Lifeguard stations, harbour crews and small ships lose time, and sometimes rescuers, when someone has to swim or launch a boat to a casualty. A marine safety supplier wants to sell them a remote-controlled rescue buoy. One person carries it to the edge and throws it in, then drives it out with one hand on a remote. The casualty holds on and is towed back, or takes over and drives from aboard. It must stop if the radio command or the rider is lost.

It lives on a rack in sun and salt air, works in surf and lands on sand. Crews exchange the battery at the water's edge and use the chargers they already own for 29.6 V lithium packs. Swimmers' fingers will be all around it. These stations buy from tight public budgets and expect to replace damaged parts themselves.

| Need | Target or limit |
|---|---|
| Rider | one person of 80 kg, in the water, towed at 2 m/s |
| Electrical power | 2,400 W at 29.6 V nominal |
| Run time at full power | 0.35 h |
| Rack space | 1,100 × 900 × 300 mm at most |
| Mass, ready to use | 17 kg at most |
| Sealing | IP68: 2 m of water for 1 h |
| Drop | 3 m into water, ready to run |
| Radio reach | 1,500 m over open water |
| Guarding | a 12 mm ball can't reach moving parts |
| Volume | 1,000 a year |
| Cost to build | €2,000 at most, with its share of tooling |

The designer's answer:

**A float to lie into, not on**

The first question is how much of the rider the buoy carries. Lifting 80 kg clear of the water takes 785 N on top of the buoy's own weight. The brief puts the rider in the water, where 100 to 200 N under the chest and arms keeps the head up. So I don't draw a board. I draw a horseshoe, with a gap 410 mm wide and 345 mm deep for the rider's body and a hollow in the deck for the chest. It is 980 mm long, 780 mm wide over the ducts and 260 mm high. I estimate that it displaces 62 litres, or 62 × 9.81 = 608 N. Less 16.7 kg of its own, that leaves about 440 N.

Towing sets the thrust. With a drag area of 0.1 m² for buoy and rider together, 2 m/s costs ½ × 1000 × 2² × 0.1 = 200 N.

**Thrust beside the legs**

One large propeller with a rudder is the obvious layout. To match the disc area I end up with, it would need a diameter of 159 × √2 = 225 mm. With the same duct thickness it would be 246 mm high, and the rack limit of 300 mm leaves almost no float above it. It would also sit where the rider's legs trail, with a rudder exposed to every landing. Two ducted propellers, one under each leg of the horseshoe, fit in 180 mm and need no rudder. They stand 300 mm off the centre line, so one running alone at about 230 N turns the buoy with 69 N·m.

Each side gets 1,200 W, which is 41 A at 29.6 V. I buy frameless motor sets rated 2.35 N·m at 4,200 rpm: 2.35 × 440 rad/s = 1,034 W at the shaft. A motor inside the hull would have to lose the other 170 W into trapped air, so I put it in the stream, directly on the propeller's shaft. A gearbox would allow a smaller motor but adds an oil space to seal.

The propeller is 159 mm across with 80 mm pitch. I estimate 230 N a side at standstill and 260 N for both at 2 m/s, still to be tested. The standstill figure is plausible: 230 N through 0.0189 m² needs a jet of √(230 / 18.9) = 3.5 m/s, or some 400 W of the shaft's 1,034 W. The price of this pitch is top speed. At 70 turns a second it can't advance faster than 5.6 m/s, even without slip. I choose pull over speed because the loaded trip home is the hard one.

Thrust ahead passes from the hub into a 3 mm cross pin, then the shaft, the front 6000 bearing, the front cap and its circlip. Astern, the tail bearing and four M3 screws take it. 230 N is small for a hardened bearing with a static rating above 1.5 kN, but the parts list says 316 stainless, which heat treatment can't harden, so it must become 440C. The motor hangs from the leg by a streamlined pylon cast with its housing. The thrust line lies 97 mm below the seat, so the moment is 22 N·m. Screw rows 108 mm apart turn that into about 103 N per M5 screw. I put the screws in the corners of the hull's hollow, where the side walls stiffen the roof.

Guards close both ends of each duct. The widest gap is 10 mm at the outlet and 9.5 mm at the intake.

**What the hull is made of, and what that asks**

At 1,000 a year and €2,000 a buoy, cost settles the hull. Laid-up composite takes hours of labour each and cracks when dropped. A blow mould this size is dear to spread over so few. Rotational moulding needs only a light, unpressurised mould, and it makes the closed hollow body with its hand bars in one piece. I use HDPE, 3.5 mm thick. A 3 m drop brings 16.7 × 9.81 × 3 = 491 J, so I want a tough skin, and I add a 3 mm EPDM bumper at the bow.

The process wants generous radii, because powder gathers in tight corners, and its wall thickness scatters. Where a height matters, as under the button pods' posts, I spot-face the wall. Most fittings are screwed into 42 closed rivet nuts, so their screws don't open the hull. Only the two pod screws pass through the wall, under sealing washers. The nuts' flanges stand 1.6 mm proud and stop the 2.5 mm sponge gaskets at 36% squeeze. The sponge then presses with about 40 kPa, against 20 kPa of water at 2 m.

For the rest, wet structural parts are moulded in PA6-GF30 and sunlit trim in ASA. Motor housings and drive cases are die-cast in A380, which carries heat to the water. Flat covers are laser-cut and sponge gaskets die-cut, so they need no moulds. The two thrusters share every piece except the propeller, which is handed.

**Keeping water and current apart**

The pack has eight lithium cells in series, 36 Ah, 164 × 106 × 175 mm and 5.8 kg. It holds 29.6 × 36 = 1,066 Wh. With 30 Ah it would hold 888 Wh, against the 840 Wh that 0.35 h takes, and fall short as soon as it aged. With 40 Ah it would weigh another 0.6 kg and break the 17 kg limit. It stands ahead of the gap, where it balances the thrusters.

A lid with a dozen screws is no use on a beach. Mine is a bayonet that locks in 16°, pressing a 3.5 mm silicone ring to 2.8 mm. Its two folding rings take a 16 mm bar if the seal sticks. The pack is 188 mm across its rounded corners, which pass between the bay's lugs and through the collar's 197 mm bore.

A power board on the bay's aft wall has two 25 A fuses for each side's 41 A. Its electronic switch supplies both propellers and stays closed only while the controller keeps pulsing it. When the pulses stop for 0.2 s, or the power button is pressed, the board opens the switch by itself. The control board sits in a box on the forward wall. Each speed controller is a sealed aluminium module under its leg, bathed by the water on its way to the duct. Its underside falls from about 52 mm above the thruster's axis, right ahead of the duct's upper lip, to 18 mm at its front end. That spoils some inflow, and I accept it for the cooling and the short phase leads. Those leads run up the hollow pylon and are potted at its foot, so a worn shaft seal can flood a motor but not the hull.

The rider has two sealed buttons by each hand and a power button on the console. An infrared sensor watches for the chest. Faster and slower pressed together stop the buoy. The 2.4 GHz radio sits high in the bow under plastic. The remote is 180 mm long, with a thumb stick and five keys.

**Building and mending**

The hull is drilled, routed and given its nuts, and the harness is pulled in while it is open. Controllers and motors are built on the bench and bolted up from below, followed by duct, propeller and rear guard. Pods, grips, console, sensor and bumper come next. The bay follows, with both boards and the collar already on it. Each lead to bay, pods and drives has a 250 mm spare loop, so a unit can be lifted out while still plugged in.

**Against the brief**

- Rider of 80 kg at 2 m/s: to be tested. I estimate 260 N of thrust against 200 N of drag.
- Power: met by rating, 2 × 1,200 W at 29.6 V.
- Run time: to be tested. 1,066 / 2,400 = 0.44 h on paper from a full new pack. Worn to 85%, it still holds 1,066 × 0.85 = 906 Wh, against the 840 Wh that 0.35 h takes, which leaves 8% for losses at 81 A. At 80% hardly anything would be left for them, so the controller counts the charge and the display calls for a new pack at 85%.
- Rack space: met, 980 × 780 × 260 mm within 1,100 × 900 × 300 mm.
- Mass: to be checked. The pieces come to 16.1 kg. I allow 0.6 kg for cables, plugs and the parts on the boards, which are still to be weighed. That makes 16.7 kg.
- IP68 at 2 m: to be tested. New sponge has margin, but its creep and the dishing of the broad 3.5 mm walls must be worked out, and ribs added if the joints would open.
- Drop of 3 m: to be tested, at 491 J.
- Radio reach of 1,500 m: to be tested, with the antenna this close to the water.
- Guarding: met for the 12 mm ball, 10 mm at the widest gap. But a slim finger fits that gap, and the blades turn some 25 mm in from the outlet guard's outer face: its rings must stand closer.
- Existing chargers: met in voltage, with eight cells at 29.6 V nominal. Where their leads don't fit the console's charge socket, an adapter lead comes in the box, made with the plug that the station names in its order. Neither it nor one for packs charged outside the buoy is in the parts list yet.
- Stop on lost radio or rider, and battery exchange with wet hands: to be tested.
- Volume: 1,000 a year, or about four hulls a working day from one mould, suits the moulds and castings chosen.
- Cost: not costed. The pack, motors and moulds must be priced first. The rotationally moulded hull, the cut covers and the shared thruster parts serve it.
- Sun, salt, surf and sand: not shown. A380 holds over 3% copper and corrodes wherever its paint breaks, so the castings need a low-copper alloy. The hull's HDPE and the lid's PA6-GF30 need UV-stabilised grades. Landing loads on the pylon screws must be worked out.
- Repair by the stations: not shown. Thruster parts unscrew from outside, but the phase leads need a plug, which isn't in the model yet.

Some weak spots come from my own choices. Empty top speed is only about 4.3 m/s by estimate. The propeller tips run at 440 × 0.0795 = 35 m/s close to the surface, so the tow test must look for cavitation. The 440 N of spare buoyancy supports people who hang on, but can't lift an adult clear of the water. And there is no separate emergency switch. A controller that hangs could run the propellers on after the rider or the radio is lost, and ignore the buttons by the rider's hands. That is why the power board cuts their supply by itself, both when the controller falls silent and when the console's power button is pressed. If the controller keeps pulsing but misreads its inputs, only the power button is left. A lost rider can't press it: this stays open until radio and sensor reach the power board directly. Both cuts must be tested before anyone rides.

design.py (build123d, millimetres) builds the pieces and their assembly, and ends with product, the parts list, where each made piece names the folder of its shop programs. Part 1 of 3:

FILE: design.py
"""Self-propelled U-shaped rescue buoy with two ducted thrusters, and its one-handed remote.
x to starboard, y forward from the stern, z up from the floor."""
import math
from functools import cache

from build123d import *


# ---- Hull
LENGTH, BEAM, HEIGHT = 980, 780, 260
WALL = 3.5
SKIN_TOLERANCE = 0.05  # to which the moulding's free-form faces are modelled
BUMPER_T = 3
GUNWALE = [(0, LENGTH - BUMPER_T), (45, 966), (81, 935), (148, 839), (221, 705), (281, 572), (335, 409), (372, 235), (385, 100), (388, -20)]
NOTCH_R, NOTCH_Y = 205, 140  # the gap between the legs
FAN_FRAMES, LEG_FRAMES, LEG_FRAME_PITCH = 28, 7, 22  # frames fan out from the notch's centre, then run down the legs
FRAME_POINTS, STRAKES = 36, [-13, -9, -5, 3, 12, 23, 31, 40, 44, 47, 50, 54, 59]  # points on deck and on bottom, and those at which the strakes meet
DECK_Z, LEG_RISE, BOW_DROP = 220, 22, 18  # heights
SHEER_Z, SHEER_RISE = 142, 53  # the widest line, at the bow and higher at the stern
RIM_Z, RIM_DROP = 142, 58  # the same round the notch, at the stern and lower ahead
SHOULDER, LIP = 110, 30  # how far in the outer and the inner edge are rounded
SCOOP_MID, SCOOP_LEG, SCOOP_DEPTH = 142, 52, 56  # the hollow for the rider's chest
LEG_FLOOR_Z, BELLY_Y, BELLY_ANGLE, RAKE_Y, RAKE_ANGLE = 126, 325, 28, 790, 22  # the bottom
FACET_Y, STERN_Z = 164, 207
STERN_SLOT, SLOT_X, SLOT_PITCH, SLOT_Y, SLOT_DEPTH = (58, 19), 304.5, 75, 76, 4
DIMPLE_R, DIMPLE_Y, DIMPLE_DEPTH = 17, 33, 3
# the hump on the bow: y, height of the ridge, then (x, z) of its shoulder, flank, foot and buried edge
HUMP = [(725, 279, (90, 267), (128, 234), (156, 207), (176, 184)),
        (760, 274, (80, 263), (113, 233), (138, 206), (157, 184)),
        (795, 267, (68, 257), (96, 230), (119, 204), (137, 183)),
        (830, 258, (54, 250), (78, 224), (98, 201), (116, 181)),
        (862, 246, (41, 239), (61, 217), (80, 197), (98, 179)),
        (892, 229, (29, 224), (46, 207), (63, 192), (80, 175)),
        (918, 207, (20, 204), (32, 196), (46, 185), (62, 170)),
        (946, 172, (13, 171), (22, 169), (31, 165), (42, 159))]
BUMPER_Y, BUMPER_KNEE, BUMPER_ARCH = 838, 73, 33
BAR_CENTRE, BAR_R, BAR_W, BAR_H, BAR_EDGE = (93, 622), 215, 28, 36, 13  # the hand bar is an arc
BAR_ANGLES, GRIP_ANGLES = (1, 32), (1.5, 30.5)
GRIP_SCREW_ANGLE = 10  # each side of the grip's middle, underneath
HANDLE_TOP = SHEER_Z + BAR_H / 2
HANDLE_KNEE, HANDLE_HEEL, HANDLE_SWEEP = 62, 46, 58
SCALLOP_AT, SCALLOP_R = (328, 692), 97  # room for the knuckles
POD_AT, POD_ANGLE, POD_SINK = (230, 747), -42, 2.5
POD_OUTLINE = [(-54, 6), (9, -22), (18, -13), (32, -10), (34, 13), (-4, 15)]  # corners, along and across the row of buttons
BUTTON_PITCH, POD_OPENING = 28, 18
POST_SEAT_D, POST_SEAT_DEPTH = 11, 30.7  # spot face for the pod's post, below the gasket's seat; the moulded wall's thickness scatters
HATCH_Y, HATCH_WELL_R, HATCH_FLOOR_Z, HATCH_HOLE_D = 622, 122.5, 203, 211
COLLAR_SCREW_R, COLLAR_SCREWS = 113, 12
KEEL_PAD, KEEL_SINK = (170, 140), 5  # the bay stands on it
PANEL_Y, PANEL_TILT = 755, 30  # the face of the hump that looks at the rider
PANEL_SINK = 4
CONSOLE_OPENING = [(-80, 13.5), (80, 13.5), (80, 27), (73, 37), (53, 37), (53, 55), (-53, 55), (-53, 37), (-73, 37), (-80, 27)]
ROUTER_R = 3  # in the opening's corners
CONSOLE_SCREWS = [(-88, 10), (88, 10), (-30, 7.5), (30, 7.5), (-61, 45), (61, 45), (0, 62)]
SENSOR_Y, SENSOR_Z, SENSOR_TILT, SENSOR_SIZE = 394, 185, 17, (64, 27)
SENSOR_SCREW_X, SENSOR_CABLE_D = 23, 10
THRUSTER_X, THRUSTER_Z, DUCT_FRONT = 300, 90, 152
SADDLE_Z, SADDLE_W, SADDLE_R = 187, 112, 93
THRUSTER_BOLTS = [(x, y) for x in (-43, 43) for y in (24, 132)]  # in the saddle's corners, where its roof is stiff
PYLON_Y, PHASE_HOLE_D = 128, 14
ESC_SIZE, ESC_Y = (74, 138), 228
CHANNEL_Z, CHANNEL_W, CHANNEL_ANGLE = 148, 116, 14  # leads the water to the duct; the speed controller lies on its roof
ESC_SCREWS = [(0, 20), (-21, -45), (21, -45)]
ESC_PORTS, ESC_PORT_D = [(0, -48), (0, 48)], 24  # phase leads aft, supply and command forward
BUMPER_SCREWS = [(0, 905), (-62, 860), (62, 860)]  # underneath
INSERT_HOLE, INSERT_FLANGE, INSERT_DEPTH = {3: 5, 4: 6, 5: 7}, {3: 7, 4: 9, 5: 10}, {3: 13, 4: 14, 5: 15.5}  # closed rivet nuts, by thread
GASKET_T, GASKET_GAP, GASKET_GRIP = 2.5, 1.6, 0.15  # soft sponge; the nuts' flanges hold it, and limit its squeeze to 36%
VENT_D, VENT_HEAD, VENT_L, VENT_NUT, VENT_AT = 12, (16, 6), 10, (15, 5), (-16, -3)  # M12 x 1.5 membrane vents let the hull breathe

# ---- Trim and deck fittings
GRIP_T, GRIP_GAP, GRIP_GROOVES = 2.5, 6, 13
GRIP_STRETCH = 0.2  # moulded under the bar's size
REFLECTOR = [(117, 811), (176, 692), (199, 697), (141, 813)]
REFLECTOR_T = 0.6
POD_T, POD_COLLAR_D, POD_COLLAR_H, POD_BOSS_D = 3.5, 18, 0.8, 9.2
BUTTON_D, BUTTON_HEAD, BUTTON_CAP_D, BUTTON_TRAVEL, BUTTON_DEPTH = 12, (14, 1.5), 9, 1.5, 23  # 12 mm panel push button
SOCKET_D, SOCKET_CAP_D, SOCKET_CAP_THREAD, SOCKET_DEPTH = 16, 18, 14, 22
BEZEL_T, FASCIA_T, BEZEL_RIM = 3, 2, 1.5
WINDOW, WINDOW_V, PANE, PANE_T = (89, 23), 39, (95, 29), 1.5
SWITCH_X, SWITCH_V = 66, 26  # power button to starboard, charge socket to port
DISPLAY, DISPLAY_V, DISPLAY_STAND = (105, 36), 36, 6
DISPLAY_SCREWS = [(x, v) for v in (22.5, 50) for x in (-49.5, 49.5)]
SHELF_T, SHELF_BEND_R, SHELF_W, SHELF_NECK, SHELF_DROP, SHELF_L, SHELF_BAR = 1, 1, 26, 6.5, 42, 23, 8
GNSS, RADIO, RADIO_AT = (20, 20, 7), (18, 11, 3.5), (-34, 44)  # the radio sits high, on the display's back
SENSOR_H, SENSOR_WALL, SENSOR_BASE_T, LENS_X, LENS_D = 10.5, 1.8, 2.5, 11, 7
SENSOR_BOARD, SENSOR_PINS = (36, 16), [(-15.5, 5), (15.5, -5)]

# ---- Hatch and battery bay; heights above the floor
LID_R, LID_TOP, LID_UNDER, LID_T = 120, 222, 209.4, 3
SKIRT_R, LID_POCKETS, POCKET_R, POCKET_FLOOR = 98, 18, 116, 214
SEAL_R, SEAL_BORE, SEAL_CORD = 105.5, 206, 3.5
LUGS, LUG_R, LUG_W, LUG_H, LOCK_ANGLE = 4, 102, 20, 4.5, 16  # bayonet
COLLAR_Z, COLLAR_T, COLLAR_BORE_R = HATCH_FLOOR_Z + GASKET_GAP, 4, 102.5
RING_X, RING_R, RING_HOLE_D, RING_T = 86, 17.5, 17, 4
RING_BASE_X, RING_BASE_W, RING_BASE_T, KNUCKLE = 66, 40, 4, (8, 8)
RING_HINGE, RING_BARREL_R, PIN_D = (70, 7.3), 3, 3
RING_SCREWS = [(80, -12.5), (80, 12.5)]
PACK, PACK_STEP = (164, 106, 175), (30, 16)  # its corners pass between the bay's lugs
BAY_Z, BAY_TOP, BAY_WALL, BAY_R = 13, 186, 2.5, 104.5
NOTCH_W, NOTCH_END, NOTCH_FLOOR = 64, -93, 156  # the notch for the pack's leads
POLES = [(-15, -80), (15, -80)]  # red and black
KEEL_PAD_T, LID_PAD_D, LID_PAD_T, LID_PAD_Y = 6, 70, 25, 13  # squeezed by 30%, the lid's pad holds the pack down with 150 N
LID_RIB_T, LID_RIB_H, LID_RINGS = 1.8, 11, range(8, 49, 8)
BAY_LUG, BAY_SCREWS = (10, 6, 10), 6  # the bay hangs in the collar
BOARD_T, BOARD_STAND_Y = 1.6, 65.5
POWER_BOARD, POWER_BOARD_Z, POWER_SCREWS = (104, 88), 70, [(x, y) for x in (-47, 47) for y in (-39, 39)]
CONTROL_BOARD, CONTROL_SCREWS = (84, 76), [(x, y) for x in (-37, 37) for y in (-26, 26)]
BOX, BOX_Z, BOX_FRONT, BOX_SCREWS, BOX_COVER_T = (106, 86), 126, 81.5, [(x, y) for x in (-49, 49) for y in (-39, 39)], 3
CONTROL_PLUGS = {"display": (-11, 32), "satellite": (11, 32), "radio": (0, -2), "starboard pod": (-35, 12), "port pod": (35, 12),
                 "starboard drive": (-35, -1), "port drive": (35, -1), "sensor": (-35, -14), "power": (35, -14)}
SIGNAL_D, PHASE_D, FEED_D, MAIN_D = 3.5, 4, 6, 7  # cables

# ---- Thruster; stations along its axis count forward from the stern
DUCT_T, DUCT_R, DUCT_TAIL_R, DUCT_ENDS, THROAT = 3, 90, 84.3, (6, 140), (81.3, 52)
GRILLE_RINGS, GRILLE_SPOKES, GRILLE_BAR, GRILLE_SPOKE_T = (12, 24, 36, 48, 60, 72), 8, 2, 2.6
GRILLE_NOSE, GRILLE_DEPTH = 3, 5  # a bar's length ahead of its thickest line and behind it
GRILLE_LUG, GRILLE_PILOT, GRILLE_SCREW_SET, GRILLE_SCREW_ANGLES = (10, 6), (2.4, 11.5), 6, (0, 180, 270)
NOSE = [(34, 149), (33.4, 154), (29.5, 164), (21, 179), (11, 190), (0, 193)]
STRUT_ANGLES, STRUT_T, STRUT_TIP = (30, 150, 270), 4, 96
BARREL_R, BARREL_ENDS, SEAT_D, SEAT_L = 31, (56, 151), 59, 12
TAIL_BORE, FRONT_BORE, CLIP_SLOT = 47, 52, 2.15  # groove to DIN 472
FRONT_MOUTH, FRONT_LEAD_IN = 53, 1.5  # the O-ring passes the clip's groove free, and is squeezed by a cone behind it
STATOR_D, STATOR_BORE, STATOR_Z, STATOR_L, WINDING_L, AIR_GAP, ROTOR_BORE = 50, 29, 74, 48, 7, 0.5, 12
STATOR_SLOTS, ROTOR_POLES = 12, 10
PYLON_NOSE_R, PYLON_TAIL, FLANGE_W, FLANGE_ENDS, FLANGE_T, LEAD_HOLE_D = 9.5, (90, 3), 104, (16, 139.5), 6, 10.5
FLANGE_DRAFT, PYLON_ROOT_R, PYLON_SEAL_W = 0.6, 2.5, 4
PHASE_SPOTS, POTTING_H = [(2.2, -1.3), (0, 2.5), (-2.2, -1.3)], 15
TAIL_SCREW_R, TAIL_SCREWS, TAIL_TAP = 26.5, 4, (11, 13.5)  # M3, tapped and drilled depth
BEARING, BEARING_Z, BEARING_GRIP = (10, 26, 8), (55, 135), 0.01  # 6000 in M7 seats
SHAFT_SEAL, SHAFT_SEAL_Z = (10, 22, 7), 46
CAP_FLANGE_T, CAP_BOSS_D, CAP_LIP_D, CAP_SPIGOT, FRONT_CAP_T, CAP_PLAY = 4, 34, 16, 9, 11, 0.04
GLAND_DEPTH, GLAND_W, GLAND_SET = 1.6, 2.65, 3.5  # for O-rings of 2 mm cord
SHAFT_TAIL, SHAFT_THREAD_END, COLLAR_D, DRIVE_PIN_Z = 8, 24, 14, 41.5
PROP_R, PROP_PITCH, PROP_BLADES, HUB_R, HUB_ENDS = 79.5, 80, 3, 17, (20, 44)
BLADE = [(14, 9, 7), (26, 13, 5.8), (40, 15, 4.7), (54, 15, 3.7), (68, 13, 2.8), (81, 9, 2)]  # radius, half chord, thickness
ESC_H, ESC_WALL, ESC_STAND, ESC_BOSS_D = 20.5, 2.5, 5, 12
ESC_BOARD, ESC_BOARD_SCREWS, ESC_PAD, ESC_PAD_Y = (66, 130), [(x, y) for x in (-27, 27) for y in (-59, 59)], (56, 36), -16
ESC_COVER_T, ESC_PAD_T, PORT_SEAL_D = 1.5, 2, 32
ESC_PHASES, ESC_SUPPLY, ESC_COMMAND = [(-7, -48), (0, -48), (7, -48)], (0, 52), (0, 42)

# ---- Remote; it has a hand's size
REMOTE_OUTLINE = [(0, -4, 35), (19.5, 5, 8), (32.8, 142, 160), (28, 178.5, 21), (0, 180.3, 120)]  # corners and their radii
REMOTE_H, REMOTE_SPLIT, REMOTE_WALL = 26, 14, 2
REMOTE_SCREWS = [(-12, 30), (12, 30), (-19.5, 163), (19.5, 163)]
STICK_Y, STICK_PIVOT_Z, STICK_WELL, STICK_WELL_DEPTH, BOOT, STICK_OPENING = 141, 19, (44, 34), 3, (32, 24), (25, 19)
MODE_KEY, MODE_KEY_Y, ARROW_KEY, ARROW_X, ARROW_YS = (13, 9), 105, (10.5, 11), 9.3, (85, 69)
KEYPAD, KEYPAD_Y = (38, 56), (MODE_KEY_Y + ARROW_YS[1]) / 2
REMOTE_PINHOLES = [(0, 24), (0, 175)]
CELL_Y, KEY_SWITCH_H, REMOTE_POSTS = 55, 2.5, [(-20, 88), (20, 88)]
REMOTE_RADIO, REMOTE_RADIO_PLUG = (13, 135), (13, 120)
USB_NOTCH, BUNG_T, BUNG_GRIP, PINHOLE_D = (13.2, 5.2), 5, (0.75, 0.4), 1.6
CELL_RIB, CELL_PLAY, CELL_PAD = (8, 1.2, 4), 0.2, (24, 32, 6)

# ---- Circlip DIN 472 52 x 2, and pouch cell 603450
CLIP_T = 2  # ring thickness
CLIP_LUG = 6.7  # height of the lugs, across the ring
CLIP_B = 4.7  # ring's width opposite the gap
CLIP_HOLE = 2.5  # plier holes
CLIP_GROOVE = 55  # groove diameter
CLIP_GAP = 7.6  # gap between the lugs, fitted
CELL_T = 6  # thickness when new
CELL_W = 34  # width
CELL_L = 52  # length with the protection board
CELL_BOARD = 4  # length of the taped board


# ---- Places on the hull
def polar(r, angle, centre=(0, 0)):
    return (centre[0] + r * math.cos(math.radians(angle)), centre[1] + r * math.sin(math.radians(angle)))


def slope(angle):
    return math.tan(math.radians(angle))


SIDES = (1, -1)  # starboard, port
UP, DOWN = (Align.CENTER, Align.CENTER, Align.MIN), (Align.CENTER, Align.CENTER, Align.MAX)
FLIP = Rot(180, 0, 0)
FACET = Plane((0, 0, STERN_Z), (1, 0, 0), (0, STERN_Z - DECK_Z - LEG_RISE, FACET_Y))
PANEL = Plane((0, PANEL_Y, DECK_Z), (1, 0, 0), Vector(0, 0, 1).rotate(Axis.X, PANEL_TILT))
HATCH = Pos(0, HATCH_Y, 0)
CONSOLE = PANEL.offset(-PANEL_SINK).location
SENSOR = Pos(0, SENSOR_Y, SENSOR_Z) * Rot(SENSOR_TILT, 0, 0)
PODS = [Pos(s * POD_AT[0], POD_AT[1], HANDLE_TOP - POD_SINK) * Rot(0, 0, s * POD_ANGLE) for s in SIDES]
ESCS = [Pos(s * THRUSTER_X, ESC_Y, CHANNEL_Z) * Rot(-CHANNEL_ANGLE, 0, 0) for s in SIDES]
GRIPS = [Pos(s * BAR_CENTRE[0], BAR_CENTRE[1], SHEER_Z) * Rot(0, 0, 90 - s * (90 - sum(GRIP_ANGLES) / 2)) for s in SIDES]
GRIP_HOLES = [Pos(*polar(BAR_R - BAR_W / 2, s * GRIP_SCREW_ANGLE), -BAR_H / 2) * FLIP for s in SIDES]
GRIP_SEATS = [grip * hole for grip in GRIPS for hole in GRIP_HOLES]
VENTS = [pod * Pos(s * VENT_AT[0], VENT_AT[1], POD_SINK - BAR_H) * FLIP for s, pod in zip(SIDES, PODS)]
COLLAR_HOLES = [polar(COLLAR_SCREW_R, (k + 0.5) * 360 / COLLAR_SCREWS) for k in range(COLLAR_SCREWS)]


# ---- The hull's lines
def ease(v, start, end):
    """0 at start, 1 at end, level at both."""
    f = min(max((v - start) / (end - start), 0), 1)
    return f * f * (3 - 2 * f)


def knee(v, blend):
    """0 below zero and v above, with the corner blended."""
    return max(v, 0) if abs(v) >= blend else (v + blend) ** 2 / (4 * blend)


def quarter(distance, run):
    """How much of an elliptic edge is still to rise, at a distance from the outline."""
    return 1 - math.sqrt(1 - (1 - min(max(distance / run, 0), 1)) ** 2)


@cache
def gunwale():
    return Edge.make_spline([Vector(-x, y) for x, y in GUNWALE[:0:-1]] + [Vector(p) for p in GUNWALE])


def sheer(y):
    return SHEER_Z + SHEER_RISE * ease(y, 480, 80)


def notch_rim(y):
    return RIM_Z - RIM_DROP * ease(y, 185, 350)


def scoop_run(x, y):
    return SCOOP_LEG + (SCOOP_MID - SCOOP_LEG) * math.exp(-(math.degrees(math.atan2(abs(x), y - NOTCH_Y)) / 37) ** 3)


def heights(x, y):
    """Deck and bottom over a point of the plan."""
    outer = gunwale().distance_to((x, y, 0))
    inner = math.hypot(x, max(y - NOTCH_Y, 0)) - NOTCH_R
    edge, rim = sheer(y), notch_rim(y)
    deck = DECK_Z + LEG_RISE * ease(y, 520, 150) - BOW_DROP * ease(y, 730, 1000) - SCOOP_DEPTH * knee(1 - inner / scoop_run(x, y), 0.2)
    belly = slope(BELLY_ANGLE) * knee(y + 160 * ease(abs(x), 300, 90) - BELLY_Y, 55)  # reaches further aft between the legs
    keel = knee(LEG_FLOOR_Z - belly, 40) + slope(RAKE_ANGLE) * knee(y - RAKE_Y, 90)
    bilge = 30 + 0.45 * (LEG_FLOOR_Z - keel)
    return (deck - (deck - edge) * quarter(outer, SHOULDER) - (deck - rim) * quarter(inner, LIP),
            keel + (edge - keel) * quarter(outer, bilge) + (rim - keel) * quarter(inner, 0.7 * bilge))


@cache
def frames():
    """Points round each frame, from the port stern by the bow to the starboard stern: out over the deck and back under the bottom."""
    fan = [30 * k / FAN_FRAMES + 81 * ease(k / FAN_FRAMES, 0, 1.5) for k in range(FAN_FRAMES + 1)]  # 0 to 90 degrees, closest at the bow
    rays = [Axis((0, NOTCH_Y, 0), polar(1, 90 - a)) for a in fan] + [Axis((0, NOTCH_Y - k * LEG_FRAME_PITCH, 0), (1, 0, 0)) for k in range(1, LEG_FRAMES + 1)]
    rows = []
    for ray in rays:
        start = ray.position + ray.direction * NOTCH_R
        end = gunwale().closest_points(Edge.make_line(start, start + ray.direction * LENGTH))[0]
        crest = 0.5  # crowds the points toward the notch
        shares = [(1 - math.cos(math.pi * k / FRAME_POINTS)) / 2 for k in range(FRAME_POINTS + 1)]
        plan = [start + (end - start) * (c * crest / (1 - c + c * crest)) for c in shares]
        spots = [(p.X, p.Y, *heights(p.X, p.Y)) for p in plan]
        rows.append([Vector(x, y, top) for x, y, top, _ in spots] + [Vector(x, y, low) for x, y, _, low in spots[-2:0:-1]])
    return [[Vector(-p.X, p.Y, p.Z) for p in row] for row in rows[:0:-1]] + rows


def sunk(rows, t, closed):
    """A net of points moved in by t along its normals; the end rows stay in their planes."""
    def tangent(before, here, after):
        return sum((v.normalized() for v in (here - before, after - here) if v.length), Vector())

    out = []
    for i, row in enumerate(rows):
        ring = [row[-1 if closed else 0], *row, row[0 if closed else -1]]
        moved = []
        for k, p in enumerate(row):
            along = tangent(rows[max(i - 1, 0)][k], p, rows[min(i + 1, len(rows) - 1)][k])
            q = p - along.cross(tangent(*ring[k:k + 3])).normalized() * t
            moved.append(q if 0 < i < len(rows) - 1 else Vector(q.X, p.Y, q.Z))
        out.append(moved)
    return out


@cache
def float_body(t):
    """The horseshoe, lofted through its frames, t inside the skin."""
    wires = []
    for row in sunk(frames(), t, closed=True):
        wires.append(Wire([Edge.make_spline([row[k] for k in range(a, b + 1)], [(row[a + 1] - row[a - 1]) / 2, (row[b + 1] - row[b - 1]) / 2 if b < STRAKES[-1] else row[b] - row[b - 1]],
                                            parameters=list(range(b + 1 - a)), scale=False) for a, b in zip(STRAKES, STRAKES[1:])]))
    return Solid.make_loft(wires)


@cache
def hump(t):
    rows = []
    for y, ridge, *side in HUMP:
        points = [Vector(x, y, z) for x, z in side[::-1]] + [Vector(0, y, ridge)] + [Vector(-x, y, z) for x, z in side]
        line = Edge.make_spline(points)
        rows.append([line @ (k / 24) for k in range(25)])
    wires = []
    for row in sunk(rows, t, closed=False):
        roots = [Vector(p.X / 2, p.Y, SHEER_Z - 10) for p in (row[-1], row[0])]
        wires.append(Wire([Edge.make_spline(row, parameters=list(range(25))), *Wire.make_polygon([row[-1], *roots, row[0]], close=False).edges()]))
    with BuildPart() as body:
        add(Solid.make_loft(wires))
        split(bisect_by=PANEL.offset(-t), keep=Keep.BOTTOM)
        fillet(body.edges().sort_by(Axis.Z)[-1], 5 if t else 6)
    return body.part


@cache
def handle(t):
    """The starboard loop; its inboard part lies buried in the float."""
    aft, fore = BAR_ANGLES
    knee_at, heel_at = polar(BAR_R - HANDLE_KNEE, fore, BAR_CENTRE), polar(BAR_R - HANDLE_HEEL, aft, BAR_CENTRE)
    eye, inside = 14, BAR_R - BAR_W
    eye_at = polar(inside - eye, fore - 4, BAR_CENTRE)
    with BuildPart() as loop:
        with BuildSketch(Plane.XY.offset(SHEER_Z)):
            with BuildLine():
                heel = CenterArc(heel_at, HANDLE_HEEL - t, -80, 80 + aft)
                CenterArc(BAR_CENTRE, BAR_R - t, aft, fore - aft)
                bend = CenterArc(knee_at, HANDLE_KNEE - t, fore, HANDLE_SWEEP - fore)
                Polyline(bend @ 1, bend @ 1 + (bend % 1) * 140, (125, 700), heel @ 0 - (heel % 0) * 75, heel @ 0)
            make_face()
            with BuildLine():
                heel = CenterArc(heel_at, HANDLE_HEEL - BAR_W + t, -100, 100 + aft)
                CenterArc(BAR_CENTRE, inside + t, aft, fore - 4 - aft)
                bend = CenterArc(eye_at, eye + t, fore - 4, 100)
                Polyline(bend @ 1, bend @ 1 + (bend % 1) * 45, heel @ 0 - (heel % 0) * 35, heel @ 0)
            make_face(mode=Mode.SUBTRACT)
        extrude(amount=BAR_H / 2 - t, both=True)
        rims = loop.edges().filter_by(Plane.XY)
        fillet([e for e in rims if max(v.X for v in e.vertices()) > 225], BAR_EDGE - t)
    return loop.part


def well(outline, radius, t, height=30):
    """What a recess takes out of the moulding: its floor on z = 0, its corner rounded, all grown by t."""
    with BuildPart() as cutter:
        with BuildSketch(Plane.XY.offset(-t)):
            add(outline)
            if t:
                offset(amount=t)
        extrude(amount=height)
        fillet(cutter.edges().group_by(Axis.Z)[0], radius + t)
    return cutter.part


def rounded(size, radius):
    with BuildSketch() as outline:
        RectangleRounded(*size, radius)
    return outline.sketch


def oval(length, width, rotation=0):
    with BuildSketch() as outline:
        SlotOverall(length, width, rotation) if length > width else Circle(width / 2)
    return outline.sketch


def pod_outline(grow=0.0):
    with BuildSketch() as outline:
        Polygon(*POD_OUTLINE, align=None)
        fillet(outline.vertices().sort_by(Axis.X)[0], 3)
        fillet(outline.vertices().sort_by_distance(POD_OUTLINE[5])[0], 60)
        fillet(outline.vertices().sort_by_distance(POD_OUTLINE[2])[0], 14)
        fillet([outline.vertices().sort_by_distance(POD_OUTLINE[k])[0] for k in (1, 3, 4)], 4)
        if grow:
            offset(amount=grow)
    return outline.sketch


def console_outline(grow=0.0):
    with BuildSketch() as outline:
        with BuildLine():
            Polyline((-68, 54), (-105, 2), (105, 2), (68, 54))
            ThreePointArc((68, 54), (0, 69), (-68, 54))
        make_face()
        fillet(outline.vertices().group_by(Axis.Y)[-1], 35)
        fillet(outline.vertices().group_by(Axis.Y)[0], 4)
        if grow:
            offset(amount=grow)
    return outline.sketch


def console_opening():
    """In plan, as the router's centre runs round it: it is cut straight down through the sloping wall."""
    with BuildSketch() as outline:
        Polygon(*[tuple((CONSOLE * Pos(*p, -WALL)).position)[:2] for p in CONSOLE_OPENING], align=None)
        offset(amount=-ROUTER_R, kind=Kind.INTERSECTION)
    return outline.sketch


def saddle_outline():
    """The hollow under a leg's end, round the duct and the pylon's flange."""
    with BuildSketch() as outline:
        Circle(SADDLE_R)
        Trapezoid(SADDLE_W + 2 * (SADDLE_Z - THRUSTER_Z) * slope(10), SADDLE_Z - THRUSTER_Z, 80, align=(Align.CENTER, Align.MIN))
        Rectangle(BEAM, HEIGHT, align=(Align.CENTER, Align.MIN), mode=Mode.INTERSECT)
        fillet(outline.vertices(), 7)
    return outline.sketch


def recesses(t):
    """What the mould takes out of the starboard half, and the radii of each one's rim, outside and inside; powder gathers in tight corners."""
    return [(FACET.offset(-t) * Pos(-BEAM, -2 * FACET_Y) * Solid.make_box(2 * BEAM, 4 * FACET_Y, 80), 7, 3.5),
            (HATCH * Pos(0, 0, HATCH_FLOOR_Z) * Rot(0, 0, 180) * well(oval(2 * HATCH_WELL_R, 2 * HATCH_WELL_R), 2, t), 6, 3.2),
            (ESCS[0] * Pos(0, -8) * FLIP * well(rounded((CHANNEL_W, ESC_SIZE[1] + 60), 24), 19, t, 70), 11, 7.5),
            (Pos(THRUSTER_X, DUCT_FRONT + 4, THRUSTER_Z) * Rot(90, 0, 0) * well(saddle_outline(), 3, t, 190), 8, 4.5),
            (HATCH * Pos(0, 0, KEEL_SINK) * FLIP * well(rounded(KEEL_PAD, 30), 12, t), 7, 3.5),
            (CONSOLE * well(console_outline(2), 0.7 if t else 1.5, t, 14), 0, 2),
            (SENSOR * well(oval(SENSOR_SIZE[0] + 4, SENSOR_SIZE[1] + 4), 1.5, t), 6, 2.5),
            (PODS[0] * well(pod_outline(1.5), 1.5, t, 8), 0, 2),
            (FACET * Pos(SLOT_X, DIMPLE_Y, DIMPLE_R - DIMPLE_DEPTH) * Rot(0, -90, 0) * Solid.make_sphere(DIMPLE_R + t), 0, 0),
            *[(FACET * Pos(SLOT_X + s * SLOT_PITCH / 2, SLOT_Y, -SLOT_DEPTH) * well(oval(*STERN_SLOT, 90), 5, t), 5, 1.5) for s in SIDES]]


@cache
def half_float(t):
    """The starboard half of float and hump."""
    with BuildPart() as form:
        add(float_body(t))
        add(hump(t))
        split(bisect_by=Plane.YZ)
    return form.part


@cache
def half_moulding(t):
    """The starboard half of the hull as a solid, t inside its skin: 0 is the face of the mould, WALL the room within."""
    with BuildPart() as form:
        add(half_float(t))
        with Locations((*SCALLOP_AT, SHEER_Z)):
            Cylinder(SCALLOP_R + t, HEIGHT, rotation=(0, 0, 90), mode=Mode.SUBTRACT)
        add(handle(t))
        fillet(form.edges(Select.NEW), 5 + t)
        for recess, outside, inside in recesses(t):
            add(recess, mode=Mode.SUBTRACT)
            if radius := inside if t else outside:
                fillet([e for e in form.edges(Select.NEW) if (e @ 0.5).X > 1e-3], radius)
        add(Pos(0, t - 50) * Solid.make_box(BEAM, 50, 2 * HEIGHT), mode=Mode.SUBTRACT)  # the transom
        if t:
            chamfer(form.edges(Select.NEW), 1.9)
        else:
            fillet(form.edges(Select.NEW), 5.5)
    return form.part


def off_centre(half):
    """The faces of a half that don't lie in the centre plane."""
    return [f for f in half.faces() if any(abs((e @ 0.5).X) > 1e-4 for e in f.edges())]


def both_halves(half):
    skin = off_centre(half)
    return Solid(Shell(skin + [f.mirror(Plane.YZ) for f in skin]))


@cache
def bumper_seats():
    """Planes on the bottom of the bow, facing out."""
    def bottom(x, y):
        return Vector(x, y, heights(x, y)[1])

    ways = [(bottom(x, y), bottom(x + 1, y) - bottom(x - 1, y), bottom(x, y + 1) - bottom(x, y - 1)) for x, y in BUMPER_SCREWS]
    return [Plane(at, across, ahead.cross(across)).location for at, across, ahead in ways]


@cache
def insert_seats():
    """Thread and seats of the rivet nuts for each fitting; z points out of the hull."""
    return {"collar": (4, [HATCH * Pos(*p, HATCH_FLOOR_Z) for p in COLLAR_HOLES]),
            "bumper": (4, bumper_seats()),
            "console": (3, [CONSOLE * Pos(p) for p in CONSOLE_SCREWS]),
            "sensor": (3, [SENSOR * Pos(s * SENSOR_SCREW_X, 0) for s in SIDES]),
            "grip": (3, GRIP_SEATS),
            "thruster": (5, [Pos(s * THRUSTER_X + x, y, SADDLE_Z) * FLIP for s in SIDES for x, y in THRUSTER_BOLTS]),
            "controller": (5, [esc * Pos(p) * FLIP for esc in ESCS for p in ESC_SCREWS])}


def hull_holes():
    """Seat and diameter of every drilled hole."""
    return ([(seat, INSERT_HOLE[thread]) for thread, seats in insert_seats().values() for seat in seats]
            + [(SENSOR, SENSOR_CABLE_D)]
            + [(vent, VENT_D + 0.2) for vent in VENTS]
            + [(pod * Pos(0, 0, POD_SINK - BAR_H) * FLIP, 4.5) for pod in PODS]
            + [(Pos(s * THRUSTER_X, PYLON_Y, SADDLE_Z) * FLIP, PHASE_HOLE_D) for s in SIDES]
            + [(esc * Pos(p) * FLIP, ESC_PORT_D) for esc in ESCS for p in ESC_PORTS])


def make_hull():
    outside, inside = half_moulding(0), half_moulding(WALL)
    section, room = (half.faces().filter_by(Plane.YZ).sort_by(Axis.X)[0] for half in (outside, inside))
    with BuildPart() as hull:
        add(Solid(Shell([*off_centre(outside), *off_centre(inside), Face(section.outer_wire(), [room.outer_wire()])])))
        with BuildSketch(HATCH * Pos(0, 0, HATCH_FLOOR_Z) * Rot(0, 0, 180)):
            Circle(HATCH_HOLE_D / 2)
        with BuildSketch(PODS[0]):
            SlotCenterToCenter(BUTTON_PITCH, POD_OPENING)
        extrude(amount=WALL + 2, both=True, mode=Mode.SUBTRACT)
        with Locations(PODS[0] * Pos(0, 0, -POST_SEAT_DEPTH)):
            Cylinder(POST_SEAT_D / 2, WALL, align=UP, mode=Mode.SUBTRACT)
        with BuildSketch(Plane.XY.offset(HATCH_FLOOR_Z)):
            add(console_opening())
            offset(amount=ROUTER_R)
        extrude(amount=HEIGHT, mode=Mode.SUBTRACT)
        add([seat * Pos(0, 0, -WALL - 2) * Solid.make_cylinder(d / 2, WALL + 4) for seat, d in hull_holes() if seat.position.X > -1], mode=Mode.SUBTRACT)
    whole = both_halves(hull.part)
    for joint in (*whole.edges(), *whole.vertices()):
        joint.wrapped.TShape().Tolerance(SKIN_TOLERANCE)
    return whole


# ---- Common shapes
def turned(*profile):
    """A solid of revolution about z through points (radius, z)."""
    with BuildPart() as solid:
        with BuildSketch(Plane.XZ):
            Polygon(*profile, align=None)
        revolve(axis=Axis.Z)
    return solid.part


def tube(bore, outside, z0, z1):
    return turned((bore / 2, z0), (outside / 2, z0), (outside / 2, z1), (bore / 2, z1))


def flat(outline, thickness):
    """A piece cut from sheet."""
    with BuildPart() as sheet:
        extrude(outline, amount=thickness, dir=(0, 0, 1))
    return sheet.part


def countersunk(d, head, depth):
    """What a 90 degree countersunk hole takes away, down from z = 0."""
    return turned((0, -depth), (d / 2, -depth), (d / 2, (d - head) / 2), (head / 2, 0), (head / 2, 0.01), (0, 0.01))


def side_screw_hole():
    """For an ISO 7050 2.9 screw through a round wall."""
    return turned((0, -5), (1.6, -5), (1.6, -1.2), (3.3, 0.5), (0, 0.5))


def level(z):
    return Plane.XY.offset(z)


# ---- Trim
def bumper_zone(grow=0.0):
    y = BUMPER_Y - grow
    with BuildPart() as zone:
        with BuildSketch():
            with BuildLine():
                ThreePointArc((-BUMPER_KNEE, y), (0, y + BUMPER_ARCH), (BUMPER_KNEE, y))
                Polyline((BUMPER_KNEE, y), (BEAM / 2, y), (BEAM / 2, LENGTH + 50), (-BEAM / 2, LENGTH + 50), (-BEAM / 2, y), (-BUMPER_KNEE, y))
            make_face()
        extrude(amount=HEIGHT + 50, both=True)
    return zone.part


def make_bumper():
    with BuildPart() as bumper:
        add(half_float(-BUMPER_T))
        add(bumper_zone(), mode=Mode.INTERSECT)
        add(half_float(0) & bumper_zone(5), mode=Mode.SUBTRACT)
        with Locations(*[seat for seat in bumper_seats() if seat.position.X > -1]):
            Cylinder(INSERT_FLANGE[4] / 2 + 0.25, 4 * BUMPER_T, rotation=(0, 0, 180), mode=Mode.SUBTRACT)
    return both_halves(bumper.part)


def bar_sleeve(grow, angle):
    """The hand bar's section, grown, swept through an angle about the x axis' direction."""
    with BuildPart() as sleeve:
        with BuildSketch(Plane.XZ.rotated((0, 0, -angle / 2))):
            with Locations((BAR_R - BAR_W / 2, 0)):
                RectangleRounded(BAR_W + 2 * grow, BAR_H + 2 * grow, BAR_EDGE + grow)
        revolve(axis=Axis.Z, revolution_arc=angle)
    return sleeve.part


def grip_moulding():
    """A ribbed sleeve, open on its inboard side, that springs over the hand bar."""
    angle = GRIP_ANGLES[1] - GRIP_ANGLES[0]
    groove = bar_sleeve(GRIP_T + 1, 0.5) - bar_sleeve(GRIP_T - 0.6, 2)
    with BuildPart() as grip:
        add(bar_sleeve(GRIP_T, angle))
        add(bar_sleeve(-GRIP_STRETCH, angle + 2), mode=Mode.SUBTRACT)
        add([groove.rotate(Axis.Z, ((k + 1) / (GRIP_GROOVES + 1) - 0.5) * angle) for k in range(GRIP_GROOVES)], mode=Mode.SUBTRACT)
        Cylinder(BAR_R - BAR_W + GRIP_GAP, 2 * BAR_H, rotation=(0, 0, 180), mode=Mode.SUBTRACT)
    return grip.part


def make_grip():
    with BuildPart() as grip:
        add(grip_moulding())
        with Locations(*GRIP_HOLES):
            Cylinder(INSERT_FLANGE[3] / 2, 4 * GRIP_T, mode=Mode.SUBTRACT)
    return grip.part


@cache
def make_starboard_reflector():
    with BuildPart() as strip:
        with BuildSketch(level(SHEER_Z + 10)):
            Polygon(*REFLECTOR, align=None)
            fillet(vertices(), 2)
        extrude(amount=HEIGHT)
        add(Pos(0, 0, REFLECTOR_T) * float_body(0), mode=Mode.INTERSECT)
        add(float_body(0), mode=Mode.SUBTRACT)
    return strip.part


def make_port_reflector():
    return mirror(make_starboard_reflector(), Plane.YZ)


# ---- Button pods
POD_FACE = GASKET_GAP + POD_T + POD_COLLAR_H
BUTTON_SPOTS = [(s * BUTTON_PITCH / 2, 0) for s in SIDES]


def make_starboard_pod():
    """One screw from under the handle draws the pod down until its post meets the spot face in the handle's floor."""
    post = GASKET_GAP + POST_SEAT_DEPTH
    with BuildPart() as pod:
        extrude(level(GASKET_GAP) * pod_outline(), amount=POD_T, taper=3)
        fillet(pod.edges().group_by(Axis.Z)[-1], 2)
        with BuildSketch(level(GASKET_GAP + POD_T)):
            with Locations(*BUTTON_SPOTS):
                Circle(POD_COLLAR_D / 2)
        extrude(amount=POD_COLLAR_H, taper=30)
        with BuildSketch(level(GASKET_GAP)):
            Circle(POD_BOSS_D / 2)
        extrude(amount=-post, taper=0.6)
        add(turned((0, GASKET_GAP - post), (1.8, GASKET_GAP - post), (1.5, 0), (0, 0)), mode=Mode.SUBTRACT)
        with Locations(*BUTTON_SPOTS):
            Cone(BUTTON_D / 2 + 0.05, BUTTON_D / 2 + 0.15, POD_FACE, align=UP, mode=Mode.SUBTRACT)
    return pod.part


def make_port_pod():
    return mirror(make_starboard_pod(), Plane.YZ)


def make_pod_gasket():
    with BuildSketch() as outline:
        add(pod_outline())
        SlotCenterToCenter(BUTTON_PITCH, POD_OPENING - 1, mode=Mode.SUBTRACT)
    return flat(outline.sketch, GASKET_T)


# ---- Console
BEZEL_FACE = GASKET_GAP + BEZEL_T
DISPLAY_BACK = GASKET_GAP - DISPLAY_STAND - BOARD_T


def console_holes(clearance):
    """The window, with its upper corners cut off, and the holes for power button and charge socket."""
    half, high = WINDOW[0] / 2, WINDOW[1] / 2
    with BuildSketch() as holes:
        with Locations((0, WINDOW_V)):
            Polygon((-half, -high), (half, -high), (half, high - 7), (half - 15, high), (15 - half, high), (-half, high - 7), align=None)
        fillet(holes.vertices(), 1.5)
        for x, d in ((SWITCH_X, BUTTON_D), (-SWITCH_X, SOCKET_D)):
            with Locations((x, SWITCH_V)):
                Circle(d / 2 + clearance)
    return holes.sketch


def make_bezel():
    with BuildPart() as bezel:
        extrude(level(GASKET_GAP) * console_outline(), amount=BEZEL_T + FASCIA_T, taper=2)
        extrude(level(BEZEL_FACE) * console_outline(-BEZEL_RIM), amount=FASCIA_T, mode=Mode.SUBTRACT)
        extrude(Pos(0, WINDOW_V, BEZEL_FACE) * rounded((PANE[0] + 0.4, PANE[1] + 0.4), 4), amount=-PANE_T, mode=Mode.SUBTRACT)
        extrude(console_holes(0.1), amount=BEZEL_FACE, mode=Mode.SUBTRACT)
        with BuildSketch(level(GASKET_GAP)):
            with Locations(*DISPLAY_SCREWS):
                Circle(2.5)
        extrude(amount=-DISPLAY_STAND, taper=1)
        with Locations(*[(*p, GASKET_GAP - DISPLAY_STAND) for p in DISPLAY_SCREWS]):
            Cylinder(0.9, DISPLAY_STAND + 1, align=UP, mode=Mode.SUBTRACT)
        with Locations(*[(*p, BEZEL_FACE) for p in CONSOLE_SCREWS]):
            add(countersunk(3.4, 6.72, BEZEL_T + 1), mode=Mode.SUBTRACT)
    return bezel.part


def make_fascia():
    """Bonded over the bezel's screws and the rim of the pane."""
    with BuildSketch() as outline:
        add(console_outline(-BEZEL_RIM - 0.25))
        add(console_holes(1.8), mode=Mode.SUBTRACT)
    return flat(outline.sketch, FASCIA_T)


def make_pane():
    return flat(rounded(PANE, 4), PANE_T)


def make_console_gasket():
    with BuildSketch() as outline:
        add(console_outline(1))
        Polygon(*CONSOLE_OPENING, align=None, mode=Mode.SUBTRACT)
        fillet(outline.vertices(Select.LAST), 4)
        with Locations(*CONSOLE_SCREWS):
            Circle(INSERT_FLANGE[3] / 2 - GASKET_GRIP, mode=Mode.SUBTRACT)
    return flat(outline.sketch, GASKET_T)


def shelf_line():
    """The middle of the sheet, seen from the side: off the display's back, down into the bow, and level again."""
    r = SHELF_BEND_R + SHELF_T / 2
    with BuildLine() as line:
        neck = Line((0, -SHELF_T / 2), (SHELF_NECK - r, -SHELF_T / 2))
        first = JernArc(neck @ 1, neck % 1, r, -90)
        drop = PolarLine(first @ 1, SHELF_DROP, -90)
        second = JernArc(drop @ 1, drop % 1, r, 90 - PANEL_TILT)
        PolarLine(second @ 1, SHELF_L, -PANEL_TILT)
    return line.wire()


def shelf_bar():
    with BuildSketch() as bar:
        RectangleRounded(DISPLAY[0], SHELF_BAR, 2)
        with Locations(*[(x, 0) for x, _ in DISPLAY_SCREWS[:2]]):
            Circle(1.2, mode=Mode.SUBTRACT)
    return bar.sketch


def make_antenna_shelf():
    with BuildPart() as shelf:
        with BuildSketch(Plane.XZ):
            Rectangle(SHELF_W, SHELF_T, align=(Align.CENTER, Align.MAX))
        sweep(path=Plane.YZ * shelf_line())
        extrude(shelf_bar(), amount=-SHELF_T)
    return shelf.part


# ---- Body sensor
SENSOR_INSIDE = [v - 2 * SENSOR_WALL for v in SENSOR_SIZE]
SENSOR_BOARD_Z = SENSOR_BASE_T + 1.2


def make_sensor_base():
    with BuildPart() as base:
        extrude(oval(*[v - 0.2 for v in SENSOR_INSIDE]), amount=SENSOR_BASE_T, taper=3)
        with Locations(*[(*p, SENSOR_BASE_T) for p in SENSOR_PINS]):
            Cylinder(2, SENSOR_BOARD_Z - SENSOR_BASE_T, align=UP)
            Cylinder(1, SENSOR_BOARD_Z - SENSOR_BASE_T + BOARD_T, align=UP)
        Hole(SENSOR_CABLE_D / 2)
        with Locations(*[(s * SENSOR_SCREW_X, 0, SENSOR_BASE_T) for s in SIDES]):
            add(countersunk(3.4, 6.72, SENSOR_BASE_T + 1), mode=Mode.SUBTRACT)
    return base.part


def sensor_dome(t):
    with BuildPart() as dome:
        extrude(oval(*[v - 2 * t for v in SENSOR_SIZE]), amount=SENSOR_H - t, taper=3)
        fillet(dome.edges().group_by(Axis.Z)[-1], 6 - t)
    return dome.part


def make_sensor_cover():
    with BuildPart() as cover:
        add(sensor_dome(0))
        add(sensor_dome(SENSOR_WALL), mode=Mode.SUBTRACT)
        with Locations(*[(s * LENS_X, 0) for s in SIDES]):
            Hole(LENS_D / 2 + 0.05)
    return cover.part


def make_sensor_gasket():
    with BuildSketch() as outline:
        SlotOverall(*SENSOR_SIZE)
        Circle(SENSOR_CABLE_D / 2, mode=Mode.SUBTRACT)
        with Locations(*[(s * SENSOR_SCREW_X, 0) for s in SIDES]):
            Circle(INSERT_FLANGE[3] / 2 - GASKET_GRIP, mode=Mode.SUBTRACT)
    return flat(outline.sketch, GASKET_T)


# ---- Hatch
COLLAR_TOP = COLLAR_Z + COLLAR_T
SEAL_ROOF = COLLAR_TOP + 0.8 * SEAL_CORD
BAY_SEATS = [Rot(0, 0, k * 360 / BAY_SCREWS) * Pos(HATCH_HOLE_D / 2 - 0.6, 0, BAY_TOP + BAY_LUG[2] / 2) * Rot(0, 90, 0) for k in range(BAY_SCREWS)]


def lug():
    """A bayonet lug on +x; the ramp at its leading end draws the lid down on its seal."""
    with BuildPart() as block:
        with BuildSketch(Plane.YZ.offset(SKIRT_R - 2)):
            half, low = LUG_W / 2, COLLAR_Z - LUG_H
            Polygon((-half, low), (half, low), (half, COLLAR_Z - 1.2), (half - 8, COLLAR_Z), (-half, COLLAR_Z), align=None)
        extrude(amount=10)
        Cylinder(LUG_R, 2 * HEIGHT, rotation=(0, 0, 180), mode=Mode.INTERSECT)
    return block.part


def make_lid():
    roof, foot = LID_TOP - LID_T, COLLAR_Z - LUG_H
    seat, flank = SEAL_R - SEAL_CORD / 2, SEAL_R + 0.8 * SEAL_CORD  # the seal is stretched onto the inner wall of its groove
    with BuildPart() as lid:
        add(turned((0, roof), (SKIRT_R - 3.2, roof), (SKIRT_R - 2.9, foot), (SKIRT_R - 0.1, foot), (SKIRT_R, LID_UNDER),
                   (seat, LID_UNDER), (seat, SEAL_ROOF), (flank, SEAL_ROOF), (flank, LID_UNDER),
                   (LID_R, LID_UNDER), (LID_R - 0.3, LID_TOP - 1), (LID_R - 1.3, LID_TOP), (POCKET_R, LID_TOP), (POCKET_R - 0.5, POCKET_FLOOR),
                   (SKIRT_R + 1, POCKET_FLOOR), (SKIRT_R + 0.5, LID_TOP), (0, LID_TOP)).rotate(Axis.Z, 20))
        with BuildSketch(level(POCKET_FLOOR)):  # ribs between the pockets of the rim
            with PolarLocations((SKIRT_R + POCKET_R) / 2, LID_POCKETS, 10):
                Rectangle(POCKET_R - SKIRT_R + 2, 2.6)
        extrude(amount=LID_TOP - POCKET_FLOOR, taper=2)
        with BuildSketch(level(roof)):  # ribs under the plate
            for angle in (30, 90, 150):
                Rectangle(2 * SKIRT_R - 4, LID_RIB_T, rotation=angle)
        extrude(amount=-LID_RIB_H, taper=1)
        root, tip = LID_RIB_T / 2, LID_RIB_T / 2 - LID_RIB_H * slope(1)
        for r in LID_RINGS:  # rings that press the whole pad, and slide on it as the lid turns
            add(turned((r - root, roof), (r - tip, roof - LID_RIB_H), (r + tip, roof - LID_RIB_H), (r + root, roof)))
        bosses = [(s * x, y) for s in SIDES for x, y in RING_SCREWS]
        with BuildSketch(level(roof)):
            with Locations(*bosses):
                Circle(4)
        extrude(amount=-10.5, taper=1)
        with Locations(*[(*p, LID_TOP) for p in bosses]):
            Cylinder(1.45, 9.8, align=DOWN, mode=Mode.SUBTRACT)
        with PolarLocations(0, LUGS):
            add(lug())
        with BuildSketch(level(LID_TOP)):  # marks for locked and unlocked
            with PolarLocations(SKIRT_R - 6, 2, -90, 2 * LOCK_ANGLE):
                Rectangle(8, 1.5)
        extrude(amount=-0.4, mode=Mode.SUBTRACT)
    return lid.part


def collar_moulding():
    lip = SKIRT_R + 0.5
    with BuildPart() as collar:
        add(turned((lip, COLLAR_Z), (COLLAR_BORE_R, COLLAR_Z), (COLLAR_BORE_R + 0.2, BAY_TOP), (HATCH_HOLE_D / 2 - 0.6, BAY_TOP), (HATCH_HOLE_D / 2 - 0.4, COLLAR_Z),
                   (LID_R, COLLAR_Z), (LID_R - 0.1, COLLAR_TOP), (lip + 1, COLLAR_TOP), (lip + 0.1, COLLAR_TOP - 1)).rotate(Axis.Z, 30))
        with BuildSketch(level(COLLAR_Z)):  # gates for the lugs
            with PolarLocations(lip, LUGS, -LOCK_ANGLE):
                Rectangle(12, LUG_W + 1.5)
            Circle(COLLAR_BORE_R, mode=Mode.INTERSECT)
        extrude(amount=COLLAR_T, taper=-0.6, mode=Mode.SUBTRACT)
        with BuildSketch(level(COLLAR_Z)):  # a stop at each end of each lug's way
            for angle, side in ((0, 1), (-LOCK_ANGLE, -1)):
                with PolarLocations(0, LUGS, angle):
                    with Locations((lip + 2.3, side * (LUG_W / 2 + 1.5))):
                        Rectangle(4.6, 3)
        extrude(amount=-LUG_H - 1, taper=0.6)
        with BuildSketch(level(COLLAR_Z)):  # key that clocks the bay
            with PolarLocations(lip + 2.8, 1, 45):
                Rectangle(4.6, 3)
        extrude(amount=BAY_TOP + 0.5 - COLLAR_Z, taper=0.6)
        with Locations(*[(*p, COLLAR_TOP) for p in COLLAR_HOLES]):
            add(countersunk(4.5, 8.96, COLLAR_T + 1), mode=Mode.SUBTRACT)
    return collar.part


def make_collar():
    with BuildPart() as collar:
        add(collar_moulding())
        with Locations(*BAY_SEATS):
            add(side_screw_hole(), mode=Mode.SUBTRACT)
    return collar.part


def make_collar_gasket():
    with BuildSketch() as outline:
        Circle(HATCH_WELL_R - 1.5)
        Circle(HATCH_HOLE_D / 2, mode=Mode.SUBTRACT)
        with Locations(*COLLAR_HOLES):
            Circle(INSERT_FLANGE[4] / 2 - GASKET_GRIP, mode=Mode.SUBTRACT)
    return flat(outline.sketch, GASKET_T)


def make_ring_base():
    x, z = RING_HINGE
    with BuildPart() as base:
        with BuildSketch():
            with BuildLine():
                bow = CenterArc((RING_X - 1.5, 0), RING_BASE_W / 2, -90, 180)
                Polyline(bow @ 1, (RING_BASE_X, RING_BASE_W / 2), (RING_BASE_X, -RING_BASE_W / 2), bow @ 0)
            make_face()
        extrude(amount=RING_BASE_T)
        with BuildSketch(level(RING_BASE_T)):
            with Locations(*[(x, s * (RING_BASE_W - KNUCKLE[1]) / 2) for s in SIDES]):
                Rectangle(*KNUCKLE)
        extrude(amount=z + 3.4 - RING_BASE_T, taper=1)
        fillet(base.edges().group_by(Axis.Z)[-1], 1)
        with Locations((x, 0, z)):
            Cylinder(PIN_D / 2 - 0.025, RING_BASE_W, rotation=(90, 0, 0), mode=Mode.SUBTRACT)
        with Locations(*[(*p, RING_BASE_T) for p in RING_SCREWS]):
            add(countersunk(3.8, 7, RING_BASE_T + 1), mode=Mode.SUBTRACT)
    return base.part


def make_pull_ring():
    """Lies on its toe when folded; its heel meets the base when it stands upright."""
    (x, z), r, neck = RING_HINGE, RING_BARREL_R, RING_BASE_W - 2 * KNUCKLE[1] - 0.6
    clear = z - RING_BASE_T
    with BuildPart() as ring:
        with BuildSketch(level(z + r)):
            with Locations((RING_X, 0)):
                Circle(RING_R)
            split(bisect_by=Plane.YZ.offset(x + KNUCKLE[0] / 2 + 1.5))
            with Locations((x - clear - 1, 0)):
                Rectangle(12, neck, align=(Align.MIN, Align.CENTER))
        extrude(amount=-r - clear, taper=1)
        with BuildSketch(Plane.XZ):
            with BuildLine():
                barrel = CenterArc((x, z), r, 180, 140)
                toe, under = RING_X + RING_R - 5, z + r - RING_T
                Polyline(barrel @ 1, (x + r + 1, under), (toe - 2, under), (toe - 1, RING_BASE_T), (toe + 1, RING_BASE_T), (toe + 2, under),
                         (toe + 6, under), (toe + 6, z + r), (x - clear, z + r), barrel @ 0)
            make_face()
        extrude(amount=RING_BASE_W, both=True, mode=Mode.INTERSECT)
        with Locations((RING_X, 0, z + r)):
            Cone(RING_HOLE_D / 2 + 0.3, RING_HOLE_D / 2, RING_T + 1, align=DOWN, mode=Mode.SUBTRACT)
        with Locations((x, 0, z)):
            Cylinder(PIN_D / 2 + 0.1, RING_BASE_W, rotation=(90, 0, 0), mode=Mode.SUBTRACT)
    return ring.part


# ---- Battery bay, with the power board on its aft wall and the controller's box on its forward wall
PACK_Z = BAY_Z + BAY_WALL
BAY_INSIDE = (PACK[0] + 1.5, PACK[1] + 1.5)
AFT_WALL = Plane((0, -BOARD_STAND_Y, POWER_BOARD_Z), (1, 0, 0), (0, -1, 0))
FORE_WALL = Plane((0, BOARD_STAND_Y, BOX_Z), (-1, 0, 0), (0, 1, 0))
BOX_DEPTH = BOX_FRONT - BOARD_STAND_Y
STAND_ROOT = BAY_INSIDE[1] / 2 + 2 - BOARD_STAND_Y  # inside the bay's wall, from the boards' planes


def bay_room(t):
    """The pack's pocket and the notch, grown by t."""
    with BuildPart() as room:
        for size, y, floor, radius in ((BAY_INSIDE, 0, PACK_Z, 10), ((NOTCH_W, 60), NOTCH_END + 30, NOTCH_FLOOR, 6)):
            for z in (floor - t, BAY_TOP):
                grow = t + (z - floor) * slope(0.55)
                with BuildSketch(level(z)):
                    with Locations((0, y)):
                        RectangleRounded(size[0] + 2 * grow, size[1] + 2 * grow, radius + grow)
            loft(ruled=True)
    return room.part

def bay_moulding():
    with BuildPart() as bay:
        with BuildSketch(FORE_WALL.offset(STAND_ROOT)):
            RectangleRounded(*BOX, 4)
        extrude(amount=BOX_DEPTH - STAND_ROOT, taper=0.6)
        with BuildSketch(FORE_WALL.offset(BOX_DEPTH)):
            Rectangle(BOX[0] - 2 * BAY_WALL, BOX[1] - 2 * BAY_WALL)
            with Locations(*[(x + math.copysign(2, x), y + math.copysign(2, y)) for x, y in BOX_SCREWS]):
                RectangleRounded(10, 10, 3, mode=Mode.SUBTRACT)
        extrude(amount=STAND_ROOT - BOX_DEPTH, taper=0.6, mode=Mode.SUBTRACT)
        add(bay_room(BAY_WALL))
        spigot = COLLAR_BORE_R - 0.2
        add(turned((0, BAY_TOP - BAY_WALL - 1.7), (BAY_R, BAY_TOP - BAY_WALL), (BAY_R, BAY_TOP), (spigot, BAY_TOP), (spigot - 0.5, BAY_TOP + 3), (spigot - 2, BAY_TOP + 3), (spigot - 2.2, BAY_TOP), (0, BAY_TOP)))
        add(bay_room(0), mode=Mode.SUBTRACT)
        with BuildSketch(level(BAY_TOP)):
            with PolarLocations(COLLAR_BORE_R - BAY_LUG[0] / 2, BAY_SCREWS):
                Rectangle(*BAY_LUG[:2])
        extrude(amount=BAY_LUG[2], taper=0.6)
        with BuildSketch(level(BAY_TOP)):  # for the collar's key
            with PolarLocations(spigot, 1, 45):
                Rectangle(8, 3.2)
        extrude(amount=3, mode=Mode.SUBTRACT)
        for wall, screws in ((AFT_WALL, POWER_SCREWS), (FORE_WALL, CONTROL_SCREWS)):
            with BuildSketch(wall.offset(STAND_ROOT)):
                with Locations(*screws):
                    Circle(3.2)
            extrude(amount=-STAND_ROOT, taper=1)
        for wall, screws, depth in ((AFT_WALL, POWER_SCREWS, 8.6), (FORE_WALL, CONTROL_SCREWS, 8.6), (FORE_WALL.offset(BOX_DEPTH), BOX_SCREWS, 10)):
            with BuildSketch(wall):
                with Locations(*screws):
                    Circle(1.2)
            extrude(amount=-depth, taper=0.6, mode=Mode.SUBTRACT)
        with Locations(*[(*p, NOTCH_FLOOR) for p in POLES]):
            Cylinder(6.1, BAY_WALL, align=DOWN, mode=Mode.SUBTRACT)
    return bay.part


def make_bay():
    with BuildPart() as bay:
        add(bay_moulding())
        with Locations(*BAY_SEATS):
            Cylinder(1.2, BAY_LUG[0] + 4, align=DOWN, mode=Mode.SUBTRACT)
    return bay.part


def box_lid_outline(cable_hole):
    with BuildSketch() as outline:
        RectangleRounded(BOX[0] + 2, BOX[1] + 2, 5)
        with Locations(*BOX_SCREWS):
            Circle(1.6, mode=Mode.SUBTRACT)
        with Locations(*CONTROL_PLUGS.values()):
            Circle(cable_hole / 2, mode=Mode.SUBTRACT)
    return outline.sketch


def make_box_cover():
    return flat(box_lid_outline(SIGNAL_D + 2.5), BOX_COVER_T)


def make_box_gasket():
    """A full sheet whose holes grip the cables."""
    return flat(box_lid_outline(SIGNAL_D - 0.4), GASKET_T)


def make_keel_pad():
    return flat(rounded([v - 34 for v in KEEL_PAD], 18), KEEL_PAD_T)  # within the flat of its seat


def make_lid_pad():
    return flat(oval(LID_PAD_D, LID_PAD_D), LID_PAD_T)


# ---- Boards
def bare_board(outline, *holes):
    with BuildSketch() as board:
        add(outline)
        for d, spots in holes:
            with Locations(*spots):
                Circle(d / 2, mode=Mode.SUBTRACT)
    return flat(board.sketch, BOARD_T)


def make_power_board():
    return bare_board(rounded(POWER_BOARD, 3), (3.2, POWER_SCREWS))


def make_control_board():
    return bare_board(rounded(CONTROL_BOARD, 3), (3.2, CONTROL_SCREWS))


def make_drive_board():
    return bare_board(rounded(ESC_BOARD, 6), (3.2, ESC_BOARD_SCREWS), (ESC_BOSS_D + 1, ESC_SCREWS))


def make_sensor_board():
    return bare_board(rounded(SENSOR_BOARD, 2), (2.2, SENSOR_PINS))


def make_remote_board():
    return bare_board(remote_outline(-REMOTE_WALL - 1.2), (2.7, REMOTE_SCREWS))


# ---- Thruster: z runs forward along its axis, y points up
FLANGE_TOP = SADDLE_Z - GASKET_GAP - THRUSTER_Z
FLANGE = Plane((0, FLANGE_TOP, 0), (1, 0, 0), (0, -1, 0))  # looks down from the flange's face; its y is the station
TAIL_HOLES = [polar(TAIL_SCREW_R, 45 + k * 360 / TAIL_SCREWS) for k in range(TAIL_SCREWS)]
CAP_FACE = BARREL_ENDS[0] - CAP_FLANGE_T
CLIP_Z = BEARING_Z[1] + FRONT_CAP_T
MOUTH_R = DUCT_R - 0.7
DRAFT = slope(1)


def flange_thickness(station):
    return FLANGE_T - abs(station - PYLON_Y) * (slope(FLANGE_DRAFT) if station < PYLON_Y else DRAFT)


FLANGE_SEATS = [FLANGE.location * Pos(x, z, flange_thickness(z)) for x, z in THRUSTER_BOLTS]


def teardrop(nose_r, tail_z, tail_r):
    lean = math.degrees(math.asin((nose_r - tail_r) / (PYLON_Y - tail_z)))
    with BuildSketch() as section:
        with BuildLine():
            nose = CenterArc((0, PYLON_Y), nose_r, -lean, 180 + 2 * lean)
            tail = CenterArc((0, tail_z), tail_r, 180 + lean, 180 - 2 * lean)
            Line(nose @ 1, tail @ 0)
            Line(tail @ 1, nose @ 0)
        make_face()
    return section.sketch


def flange_outline():
    side = [(FLANGE_W / 2 - 1.2, FLANGE_ENDS[0]), (FLANGE_W / 2, PYLON_Y), (FLANGE_W / 2 - 0.3, FLANGE_ENDS[1])]
    with BuildSketch() as outline:
        Polygon(*side, *[(-x, z) for x, z in side[::-1]], align=None)
        corners = outline.vertices().group_by(Axis.Y)
        fillet(corners[0] + corners[-1], 6)
    return outline.sketch


def pocket_outline(grow=0.0):
    return teardrop(PYLON_NOSE_R - 2 + grow, PYLON_TAIL[0] + 12, 2.4 + grow)


def pylon_pocket():
    with BuildPart() as pocket:
        extrude(FLANGE * pocket_outline(), amount=FLANGE_TOP - BARREL_R, taper=1)
    return pocket.part
